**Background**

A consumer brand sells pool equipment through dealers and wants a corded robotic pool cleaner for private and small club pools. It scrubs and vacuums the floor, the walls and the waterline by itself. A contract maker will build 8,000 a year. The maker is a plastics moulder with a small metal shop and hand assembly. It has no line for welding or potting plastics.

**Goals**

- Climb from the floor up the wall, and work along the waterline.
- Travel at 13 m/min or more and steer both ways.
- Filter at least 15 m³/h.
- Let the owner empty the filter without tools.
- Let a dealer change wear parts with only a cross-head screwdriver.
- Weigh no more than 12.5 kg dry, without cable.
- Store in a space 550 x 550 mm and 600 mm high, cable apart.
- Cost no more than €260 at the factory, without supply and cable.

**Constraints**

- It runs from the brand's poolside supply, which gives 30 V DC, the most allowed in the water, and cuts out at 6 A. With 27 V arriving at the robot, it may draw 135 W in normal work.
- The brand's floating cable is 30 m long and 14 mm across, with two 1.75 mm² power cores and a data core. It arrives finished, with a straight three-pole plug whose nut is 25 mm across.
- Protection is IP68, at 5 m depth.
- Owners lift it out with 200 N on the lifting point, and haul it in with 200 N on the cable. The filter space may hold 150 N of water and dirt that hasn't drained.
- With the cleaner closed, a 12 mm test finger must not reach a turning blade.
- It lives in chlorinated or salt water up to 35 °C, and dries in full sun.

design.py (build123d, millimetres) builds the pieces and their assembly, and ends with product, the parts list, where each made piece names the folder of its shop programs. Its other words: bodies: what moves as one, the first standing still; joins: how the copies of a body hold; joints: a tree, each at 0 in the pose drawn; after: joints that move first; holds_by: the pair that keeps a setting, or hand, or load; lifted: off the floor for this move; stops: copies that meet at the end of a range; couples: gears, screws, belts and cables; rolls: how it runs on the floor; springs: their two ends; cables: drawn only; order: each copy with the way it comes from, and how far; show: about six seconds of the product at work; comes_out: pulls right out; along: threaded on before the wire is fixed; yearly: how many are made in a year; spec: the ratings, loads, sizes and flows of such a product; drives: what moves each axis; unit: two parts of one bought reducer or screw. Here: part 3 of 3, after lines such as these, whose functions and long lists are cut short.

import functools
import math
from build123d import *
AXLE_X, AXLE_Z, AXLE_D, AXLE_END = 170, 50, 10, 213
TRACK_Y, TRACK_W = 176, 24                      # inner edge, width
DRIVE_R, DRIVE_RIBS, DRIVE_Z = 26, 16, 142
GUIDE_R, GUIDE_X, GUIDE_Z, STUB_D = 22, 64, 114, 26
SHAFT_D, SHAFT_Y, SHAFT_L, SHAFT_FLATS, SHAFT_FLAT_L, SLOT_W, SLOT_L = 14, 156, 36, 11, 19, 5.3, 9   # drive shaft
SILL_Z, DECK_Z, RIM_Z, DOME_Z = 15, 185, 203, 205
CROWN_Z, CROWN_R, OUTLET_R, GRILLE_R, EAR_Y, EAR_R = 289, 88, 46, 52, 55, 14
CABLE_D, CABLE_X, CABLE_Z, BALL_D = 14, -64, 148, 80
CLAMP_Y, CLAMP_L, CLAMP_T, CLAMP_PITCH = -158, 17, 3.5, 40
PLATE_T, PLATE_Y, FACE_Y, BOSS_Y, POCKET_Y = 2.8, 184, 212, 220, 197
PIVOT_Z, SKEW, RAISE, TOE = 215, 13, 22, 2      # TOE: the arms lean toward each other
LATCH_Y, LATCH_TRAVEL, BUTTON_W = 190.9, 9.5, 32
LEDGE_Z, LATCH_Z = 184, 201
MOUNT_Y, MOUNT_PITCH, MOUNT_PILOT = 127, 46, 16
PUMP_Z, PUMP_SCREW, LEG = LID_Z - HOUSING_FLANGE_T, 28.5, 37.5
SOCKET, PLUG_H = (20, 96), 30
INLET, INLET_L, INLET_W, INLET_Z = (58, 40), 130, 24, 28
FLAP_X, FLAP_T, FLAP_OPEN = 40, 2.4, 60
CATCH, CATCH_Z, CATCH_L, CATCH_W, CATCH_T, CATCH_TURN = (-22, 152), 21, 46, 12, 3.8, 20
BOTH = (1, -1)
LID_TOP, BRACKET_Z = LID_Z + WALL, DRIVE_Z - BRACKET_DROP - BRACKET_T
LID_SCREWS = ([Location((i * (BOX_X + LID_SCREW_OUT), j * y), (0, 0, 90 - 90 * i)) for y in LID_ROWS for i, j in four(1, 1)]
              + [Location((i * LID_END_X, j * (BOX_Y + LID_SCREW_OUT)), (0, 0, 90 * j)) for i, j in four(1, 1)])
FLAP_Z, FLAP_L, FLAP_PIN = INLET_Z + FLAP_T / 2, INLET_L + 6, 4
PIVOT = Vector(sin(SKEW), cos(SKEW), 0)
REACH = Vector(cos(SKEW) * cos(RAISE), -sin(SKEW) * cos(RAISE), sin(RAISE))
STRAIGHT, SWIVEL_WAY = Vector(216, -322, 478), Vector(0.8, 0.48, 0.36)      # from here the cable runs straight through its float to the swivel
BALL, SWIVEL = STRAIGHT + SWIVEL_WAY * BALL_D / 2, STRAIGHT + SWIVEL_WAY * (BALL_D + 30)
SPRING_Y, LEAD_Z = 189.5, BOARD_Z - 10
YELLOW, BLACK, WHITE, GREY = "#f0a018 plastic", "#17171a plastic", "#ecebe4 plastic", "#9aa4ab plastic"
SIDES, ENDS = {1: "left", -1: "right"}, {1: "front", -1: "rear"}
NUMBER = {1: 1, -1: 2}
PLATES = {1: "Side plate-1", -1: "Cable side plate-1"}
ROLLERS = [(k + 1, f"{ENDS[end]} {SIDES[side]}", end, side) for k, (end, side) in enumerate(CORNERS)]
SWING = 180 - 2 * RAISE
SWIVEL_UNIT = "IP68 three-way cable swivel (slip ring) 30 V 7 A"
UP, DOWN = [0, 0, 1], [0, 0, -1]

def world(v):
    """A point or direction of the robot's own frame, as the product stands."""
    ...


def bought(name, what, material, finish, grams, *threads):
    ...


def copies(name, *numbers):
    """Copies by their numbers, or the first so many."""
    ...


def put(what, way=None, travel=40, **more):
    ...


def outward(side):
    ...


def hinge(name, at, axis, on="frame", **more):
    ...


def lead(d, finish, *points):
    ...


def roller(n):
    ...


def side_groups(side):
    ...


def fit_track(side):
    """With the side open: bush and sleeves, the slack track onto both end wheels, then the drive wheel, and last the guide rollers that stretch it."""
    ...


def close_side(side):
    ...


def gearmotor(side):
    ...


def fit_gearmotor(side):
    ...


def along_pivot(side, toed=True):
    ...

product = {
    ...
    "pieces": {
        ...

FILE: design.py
        **bought("Swivel body", SWIVEL_UNIT, "acetal (POM)", WHITE, 75), **bought("Swivel spindle", SWIVEL_UNIT, "acetal (POM)", WHITE, 25),
    },
    "bodies": {
        "frame": ["Chassis-1"],
        **{f"{SIDES[s]} drive": [f"{name}-{NUMBER[s]}" for name in ("Gearbox output", "Drive shaft", "Drive wheel", "Bearing outer ring")] for s in BOTH},
        **{f"{SIDES[s]} rotor": [f"Drive motor rotor-{NUMBER[s]}", f"Gearbox pinion-{NUMBER[s]}"] for s in BOTH},
        **{f"{where} roller": [f"{name}-{n}" for name in ("Track wheel", "Roller tube", "Tube bush", "Brush sleeve", "Climbing ring")] for n, where, _, _ in ROLLERS},
        **{f"{where} guide": [f"Guide roller-{n}"] for n, where, _, _ in ROLLERS},
        "impeller": ["Pump motor rotor-1", "Impeller-1", "Impeller screw-1"],
        "handle": ["Grip-1", *copies("Float shell", 2), *copies("Arm cover", 2), *copies("Handle foam", 2), *copies("Grip screw", 4), *copies("Cover screw", 4),
                   *copies("Pivot stud", 2), *copies("Pivot screw", 2)],
        **{f"{SIDES[s]} latch": [f"Latch-{NUMBER[s]}"] for s in BOTH},
        "bottom lid": ["Bottom lid-1", "Filter bag-1", *copies("Bag side", 2), "Hem cord-1", *copies("Bag frame", 2), *copies("Bag clip", 2),
                       *copies("Flap washer", 4), *copies("Flap screw", 4), *copies("Catch spring", 2), *copies("Catch washer", 2), *copies("Catch screw", 2)],
        **{f"{ENDS[e]} flap": [f"Inlet flap-{NUMBER[e]}"] for e in BOTH},
        **{f"{SIDES[s]} catch": [f"Lid catch-{NUMBER[s]}"] for s in BOTH},
        "swivel": ["Swivel spindle-1"],
    },
    "joins": [
        *[[name, "Dome-1", "snap"] for name in copies("Pad", 2) + copies("Mirrored pad", 2)],
        *[[name, "Chassis-1", "snap"] for name in copies("Drain valve", 4)], ["Grommet-1", PLATES[-1], "snap"],
        *[[name, "Motor box-1", "press"] for name in copies("Shaft seal", 4)], ["Shaft seal-5", "Seal housing-1", "press"],
        # Each of these is also shut in by its neighbours, or (the bag frames) springs against its sockets.
        *[[f"{a}-{n}", f"{b}-{n}", "press"] for n in range(1, 5) for a, b in (("Track wheel", "Roller tube"), ("Tube bush", "Roller tube"))],
        *[join for n in (1, 2) for join in ([f"Bearing outer ring-{n}", f"Drive wheel-{n}", "press"],
                                            [f"Bag frame-{n}", "Bottom lid-1", "press"])],
        # Soft pieces that are only stretched on or squeezed in by hand
        *[[f"{a}-{n}", f"{b}-{n}", "press"] for n in range(1, 5) for a, b in (("Brush sleeve", "Roller tube"), ("Climbing ring", "Brush sleeve"))],
        *[join for s in BOTH for join in ([f"Trim float-{NUMBER[s]}", PLATES[s], "press"], [f"Dome float-{NUMBER[s]}", "Dome-1", "press"])],
        ["Desiccant-1", "Motor box-1", "press"],
        *[[name, "Filter bag-1", "clamp"] for name in copies("Bag clip", 2)],
        *[[name, "Filter bag-1", "sew"] for name in (*copies("Bag side", 2), "Hem cord-1")],
    ],
    "joints": [
        *[hinge(f"{SIDES[s]} drive", (0, s * SHAFT_Y, DRIVE_Z), outward(1)) for s in BOTH],
        *[hinge(f"{SIDES[s]} rotor", (0, s * (MOUNT_Y - 60), DRIVE_Z), outward(1)) for s in BOTH],
        *[hinge(f"{where} roller", (end * AXLE_X, side * (TRACK_Y + TRACK_W / 2), AXLE_Z), outward(1)) for _, where, end, side in ROLLERS],
        *[hinge(f"{where} guide", (end * GUIDE_X, side * (TRACK_Y + TRACK_W / 2), GUIDE_Z), outward(1)) for _, where, end, side in ROLLERS],
        hinge("impeller", (0, 0, PUMP_Z), UP),
        hinge("handle", Vector(0, 0, PIVOT_Z) + PIVOT * 200, PIVOT, range=[-SWING, 0], holds_by="load"),        # its floats keep it uppermost
        *[{"name": f"{SIDES[s]} latch", "type": "slide", "on": "frame", "moves": f"{SIDES[s]} latch", "at": world((0, s * LATCH_Y, PIVOT_Z)), "axis": DOWN, "range": [0, LATCH_TRAVEL]} for s in BOTH],
        {"name": "bottom lid", "type": "slide", "on": "frame", "moves": "bottom lid", "at": [0, 0, SILL_Z], "axis": DOWN, "range": [0, 170], "comes_out": True, "lifted": True,
         "after": {f"{SIDES[s]} catch": CATCH_TURN for s in BOTH}, "holds_by": ["Lid catch-1", "Chassis-1"]},
        *[hinge(f"{ENDS[e]} flap", (e * FLAP_X, e * INLET[1], FLAP_Z), outward(-e), "bottom lid", range=[0, FLAP_OPEN], holds_by="load") for e in BOTH],
        *[hinge(f"{SIDES[s]} catch", (s * CATCH[0], s * CATCH[1], CATCH_Z), DOWN, "bottom lid", range=[0, CATCH_TURN],
                holds_by=[f"Catch spring-{NUMBER[s]}", f"Lid catch-{NUMBER[s]}"]) for s in BOTH],
        hinge("swivel", SWIVEL + SWIVEL_WAY * 85, SWIVEL_WAY),
    ],
    "stops": [
        {"joint": "handle", "at": 0, "between": ["Float shell-1", PLATES[1]]}, {"joint": "handle", "at": -SWING, "between": ["Float shell-2", PLATES[-1]]},
        *[{"joint": f"{SIDES[s]} latch", "at": at, "between": [f"Latch-{NUMBER[s]}", PLATES[s]]} for s in BOTH for at in (0, LATCH_TRAVEL)],
        *[{"joint": f"{ENDS[e]} flap", "at": at, "between": [f"Inlet flap-{NUMBER[e]}", "Bottom lid-1"]} for e in BOTH for at in (0, FLAP_OPEN)],
        *[{"joint": f"{SIDES[s]} catch", "at": at, "between": [f"Lid catch-{NUMBER[s]}", "Bottom lid-1"]} for s in BOTH for at in (0, CATCH_TURN)],
        {"joint": "bottom lid", "at": 0, "between": ["Bottom lid-1", "Chassis-1"]},
    ],
    "couples": [
        *[{"follows": f"{SIDES[s]} rotor", "drive": f"{SIDES[s]} drive", "ratio": 56, "unit": True,
           "between": [f"Gearbox pinion-{NUMBER[s]}", f"Gearbox output-{NUMBER[s]}"]} for s in BOTH],
        *[{"follows": f"{where} roller", "drive": f"{SIDES[side]} drive", "belt": f"Track-{NUMBER[side]}",
           "between": [f"Track wheel-{n}", f"Drive wheel-{NUMBER[side]}"]} for n, where, _, side in ROLLERS],
        *[{"follows": f"{where} guide", "drive": f"{SIDES[side]} drive", "belt": f"Track-{NUMBER[side]}", "crossed": True,
           "between": [f"Guide roller-{n}", f"Drive wheel-{NUMBER[side]}"]} for n, where, _, side in ROLLERS],
    ],
    "drives": [
        *[{"joint": f"{SIDES[s]} drive", "by": [f"Drive motor stator-{NUMBER[s]}", f"Drive motor rotor-{NUMBER[s]}"], "rated": 2, "peak": 4, "speed": 430} for s in BOTH],
        {"joint": "impeller", "by": ["Pump motor case-1", "Pump motor rotor-1"], "rated": 0.27, "peak": 0.6, "speed": 16800},
    ],
    "rolls": {"along": world((1, 0, 0)), "wheels": [[f"{where} roller", f"Climbing ring-{n}"] for n, where, _, _ in ROLLERS], "driven_by": "front left roller"},
    "springs": [{"copy": f"Latch spring-{NUMBER[s]}", "from": ["frame", world((0, s * SPRING_Y, LEDGE_Z))], "to": [f"{SIDES[s]} latch", world((0, s * SPRING_Y, LATCH_Z))]} for s in BOTH],
    # Supply: the poolside unit (left out; its switch and timer stop all drives) gives 30 V, 6 A; 27 V reaches the socket by the blue cable
    #   (plus, minus, data; 2 x 1.75 mm2 and 0.5 mm2), through the swivel, and J1 of the board by the red lead. The supply pulls the data core up, and Q2 answers on it.
    # Rails: 27 V, 5 A in work, behind fuse F1 (8 A); 5 V, 0.1 A from U1 for the Hall sensors and U7; 3.3 V, 0.06 A from U2 for controller U3 and gyroscope U4.
    # Pump motor (3.9 A in work, 9 A peak): transistor Q1 with driver U7, 10 A freewheel diode D3 and shunt R6 with amplifier U8, J2 (10 A), two-core lead of 1.5 mm2.
    # Left and right drive motors (0.5 A in work, 1 A rated, 2 A peak): bridges U6 and U5, J4 and J3, eight-core leads with three phases and the Hall sensors.
    #   Each bridge has a shunt, by which U3 holds the drive to its rated 2 N m, and a comparator that chops it at 2 A. Each Hall line has a pull-up and a filter. There are no brakes.
    # Budget: every motor is pulsed, so the supply gives its current times its duty. U3 holds the sum, board included, to 5 A in normal work and always below 6 A, the drives first.
    #   Both drives at their rated torque take 2 x 1 A, which leaves the pump 2.9 A and 90% of its speed; the pump's peak comes at its start (40% duty, 3.6 A).
    # Supply and pump are plugged into the board on the open lid; the drive leads have 100 of slack, and are plugged in with the lid held above the box.
    # Each lead ends in a keyed JST plug that isn't drawn
    "cables": [
        lead(CABLE_D, "#2a6fd6 rubber",
             ((*SOCKET, LID_TOP + PLUG_H), UP), ((-24, 93, 266), (-1, -0.12, 0)), ((-66, 80, 226), (-0.1, -0.38, -0.92)), ((-68, 34, 188), (0, -1, -0.3)),
             ((CABLE_X, CLAMP_Y + 20, CABLE_Z), (0, -1, 0)), ((CABLE_X, -FACE_Y - 6, CABLE_Z), (0, -1, 0)),
             ((-28, -347, 192), (0.4, -0.8, 0.45)), ((59, -436, 279), (0.72, -0.23, 0.66)), ((137, -409, 372), (0.5, 0.48, 0.72)), (STRAIGHT, SWIVEL_WAY), (SWIVEL, SWIVEL_WAY)),
        {"d": CABLE_D, "finish": "#2a6fd6 rubber", "through": [["swivel", world(SWIVEL + SWIVEL_WAY * k), world(SWIVEL_WAY)] for k in (124, 160)]},        # the first bit of 30 m
        lead(4, "red rubber", ((*SOCKET, LID_TOP - 10), DOWN), ((28, 82, 170), (0.5, -0.87, 0)), ((37, 40, 166), (0, -1, -0.1)), ((37, -40, 158), (0, -1, -0.1)),
             ((34, -82, 157), (-0.1, -1, 0)), ((30.5, -98, LEAD_Z), UP)),
        lead(4, "red rubber", ((-28.2, -16.3, 115), (-0.5, -0.2, 0.84)), ((-35, -36, 148), (0, -0.8, 0.6)), ((-30.5, -57, LEAD_Z), UP)),
        lead(4, "black rubber", ((-19, -41, 126), (-0.6, -0.2, -0.77)), ((-33, -58, 117), (0, -1, 0)), ((-35, -74, 131), UP), ((-35, -60, 144), (0, 1, 0)),
             ((-37, 0, 130), (0, 1, 0)), ((-37, 14, 143), UP), ((-37, 0, 156), (0, -1, 0)), ((-37, -80, 158), (0, -1, 0)), ((-32, -98, LEAD_Z), UP)),
        lead(4, "black rubber", ((19, 41, 126), (0.6, 0.2, -0.77)), ((33, 58, 117), (0, 1, 0)), ((35, 76, 130), UP), ((35, 60, 143), (0, -1, 0)),
             ((37, 0, 143), (0, -1, 0)), ((33, -44, 150), (-0.1, -1, 0.2)), ((31, -64, LEAD_Z), UP)),
    ],
    "order": [
        {"group": "seal housing", "steps": [put("Seal housing-1"), put("Housing O-ring-1", UP, 15)]},
        {"group": "box lid", "steps": [
            put("Box lid-1"), put("Socket O-ring-1", UP, 20), put("Socket-1", UP, 30), put("Socket nut-1", DOWN, 20), put("Board-1", DOWN, 20), put(copies("Board screw", 4), DOWN, 20),
            put("@seal housing", DOWN, 25), put(["Pump motor case-1", "Pump motor rotor-1"], DOWN, 60), put(copies("Pump screw", 4), DOWN, 110), put("Shaft seal-5", UP, 50)]},
        gearmotor(1), gearmotor(-1),
        {"group": "motor unit", "steps": [
            put("Motor box-1"), put("Desiccant-1", UP, 110), *fit_gearmotor(1), *fit_gearmotor(-1),
            put("Box O-ring-1", UP, 15), put("@box lid", UP, 110), put(copies("Lid screw", len(LID_SCREWS)), UP, 30),
            put("Impeller-1", UP, 30), put("Impeller screw-1", UP, 20), put("Shroud-1", UP, 45), put(copies("Shroud screw", 4), UP, 55)]},
        *roller(1), *roller(2), *side_groups(1), *side_groups(-1),
        {"group": "bag", "steps": [put("Filter bag-1"), *[put(f"Bag side-{NUMBER[s]}", outward(s), 40) for s in BOTH], put("Hem cord-1", DOWN, 15)]},
        {"group": "bottom lid", "steps": [
            put("Bottom lid-1"), put(copies("Inlet flap", 2), UP, 20), put(copies("Flap washer", 4), UP, 15), put(copies("Flap screw", 4), UP, 25),
            put(copies("Catch spring", 2), DOWN, 20), put(copies("Bag frame", 2), UP, 30), put("@bag", UP, 170), put(copies("Bag clip", 2), UP, 20)]},
        {"group": "dome", "steps": [put("Dome-1"), put(copies("Dome float", 2), DOWN, 70)]},
        put("Chassis-1"),
        put(copies("Drain valve", 1, 3), outward(1), 15), put(copies("Drain valve", 2, 4), outward(-1), 15),
        put("@motor unit", UP, 140), put(copies("Box screw", 4), UP, 40), put("Motor guard-1", DOWN, 110), put(copies("Guard screw", 4), DOWN, 80),
        put("@roller 1", [1, 0, 0], 110), put("@roller 2", [-1, 0, 0], 110),        # they lie in the nest that holds the chassis until the side plates are on
        *fit_track(1), *fit_track(-1), *close_side(1), *close_side(-1),
        put("Cable float-1", UP, 40), put(["Swivel body-1", "Swivel spindle-1"], UP, 40),        # both come on the cable
        # The finished cable goes in plug first through the open holes of side plate and chassis; clamp and slit grommet then close round it.
        put(["Plug-1", "Plug nut-1"], UP, 30), put("Cable clamp-1", DOWN, 160), put("Cable clamp-2", DOWN, 160), put(copies("Clamp screw", 2), DOWN, 160),
        put("Grommet-1", outward(-1), 15),
        put("Trim-1", UP, 80), put("@dome", UP, 90), put(copies("Dome screw", 4), UP, 100),
        put(copies("Pad", 2) + copies("Mirrored pad", 2), UP, 20), put("Grille-1", UP, 55), put(copies("Grille screw", 2), UP, 20),
        put("Float shell-1", along_pivot(1, False), 40), put("Float shell-2", along_pivot(-1, False), 40), put("Grip-1", REACH, 50),
        *[step for s in BOTH for step in (
            put(copies("Grip screw", 2 * NUMBER[s] - 1, 2 * NUMBER[s]), along_pivot(s, False), 180), put(f"Handle foam-{NUMBER[s]}", along_pivot(s), 150),
            put(f"Arm cover-{NUMBER[s]}", along_pivot(s), 25), put(f"Pivot screw-{NUMBER[s]}", along_pivot(s, False), 45),
            *[put(f"Cover screw-{2 * NUMBER[s] - k}", path=[world(along_pivot(s) * -45), world(REACH.cross(PIVOT) * (60 * s * (1 - 2 * k)))]) for k in (0, 1)])],
        put("@bottom lid", DOWN, 170),
        *[put(f"Lid catch-{NUMBER[s]}", DOWN, 20, turn={"at": world((s * CATCH[0], s * CATCH[1], CATCH_Z)), "axis": DOWN, "angle": CATCH_TURN}) for s in BOTH],
        put(copies("Catch washer", 2), DOWN, 15), put(copies("Catch screw", 2), DOWN, 25),
    ],

    "show": [
        {"move": {"handle": -SWING / 2, "impeller": 720, "front flap": FLAP_OPEN, "rear flap": FLAP_OPEN}, "seconds": 1.2},
        {"move": {"left drive": 640, "right drive": 640, "impeller": 4320, "swivel": 90}, "seconds": 2, "steady": True},
        {"move": {"handle": -SWING + 10, "impeller": 5760}, "seconds": 0.8},
        {"move": {"left drive": 0, "right drive": 0, "impeller": 9360, "swivel": 0}, "seconds": 2, "steady": True},
        {"move": {"handle": 0, "impeller": 10080, "front flap": 0, "rear flap": 0}, "seconds": 1.2},
    ],
    "spec": {
        "grams": 10700, "volts": 27, "watts": 135, "ip": 68,
        "loads": [{"on": "Grip-1", "newtons": 200, "way": world(REACH)},        # lifted out with water in the bag,
                  {"on": "Bottom lid-1", "newtons": 150, "way": DOWN},        # which stands on the lid until it has drained;
                  {"on": "Cable clamp-1", "newtons": 200, "way": world(outward(-1))}],        # or hauled in by its cable
        "flows": [{"of": "water", "bar": 0.07, "in": world((*INLET, SILL_Z + 3)), "out": world((22, 0, CROWN_Z - 10)), "open": {"front flap": FLAP_OPEN, "rear flap": FLAP_OPEN}, "bore": 8}],
    },
}
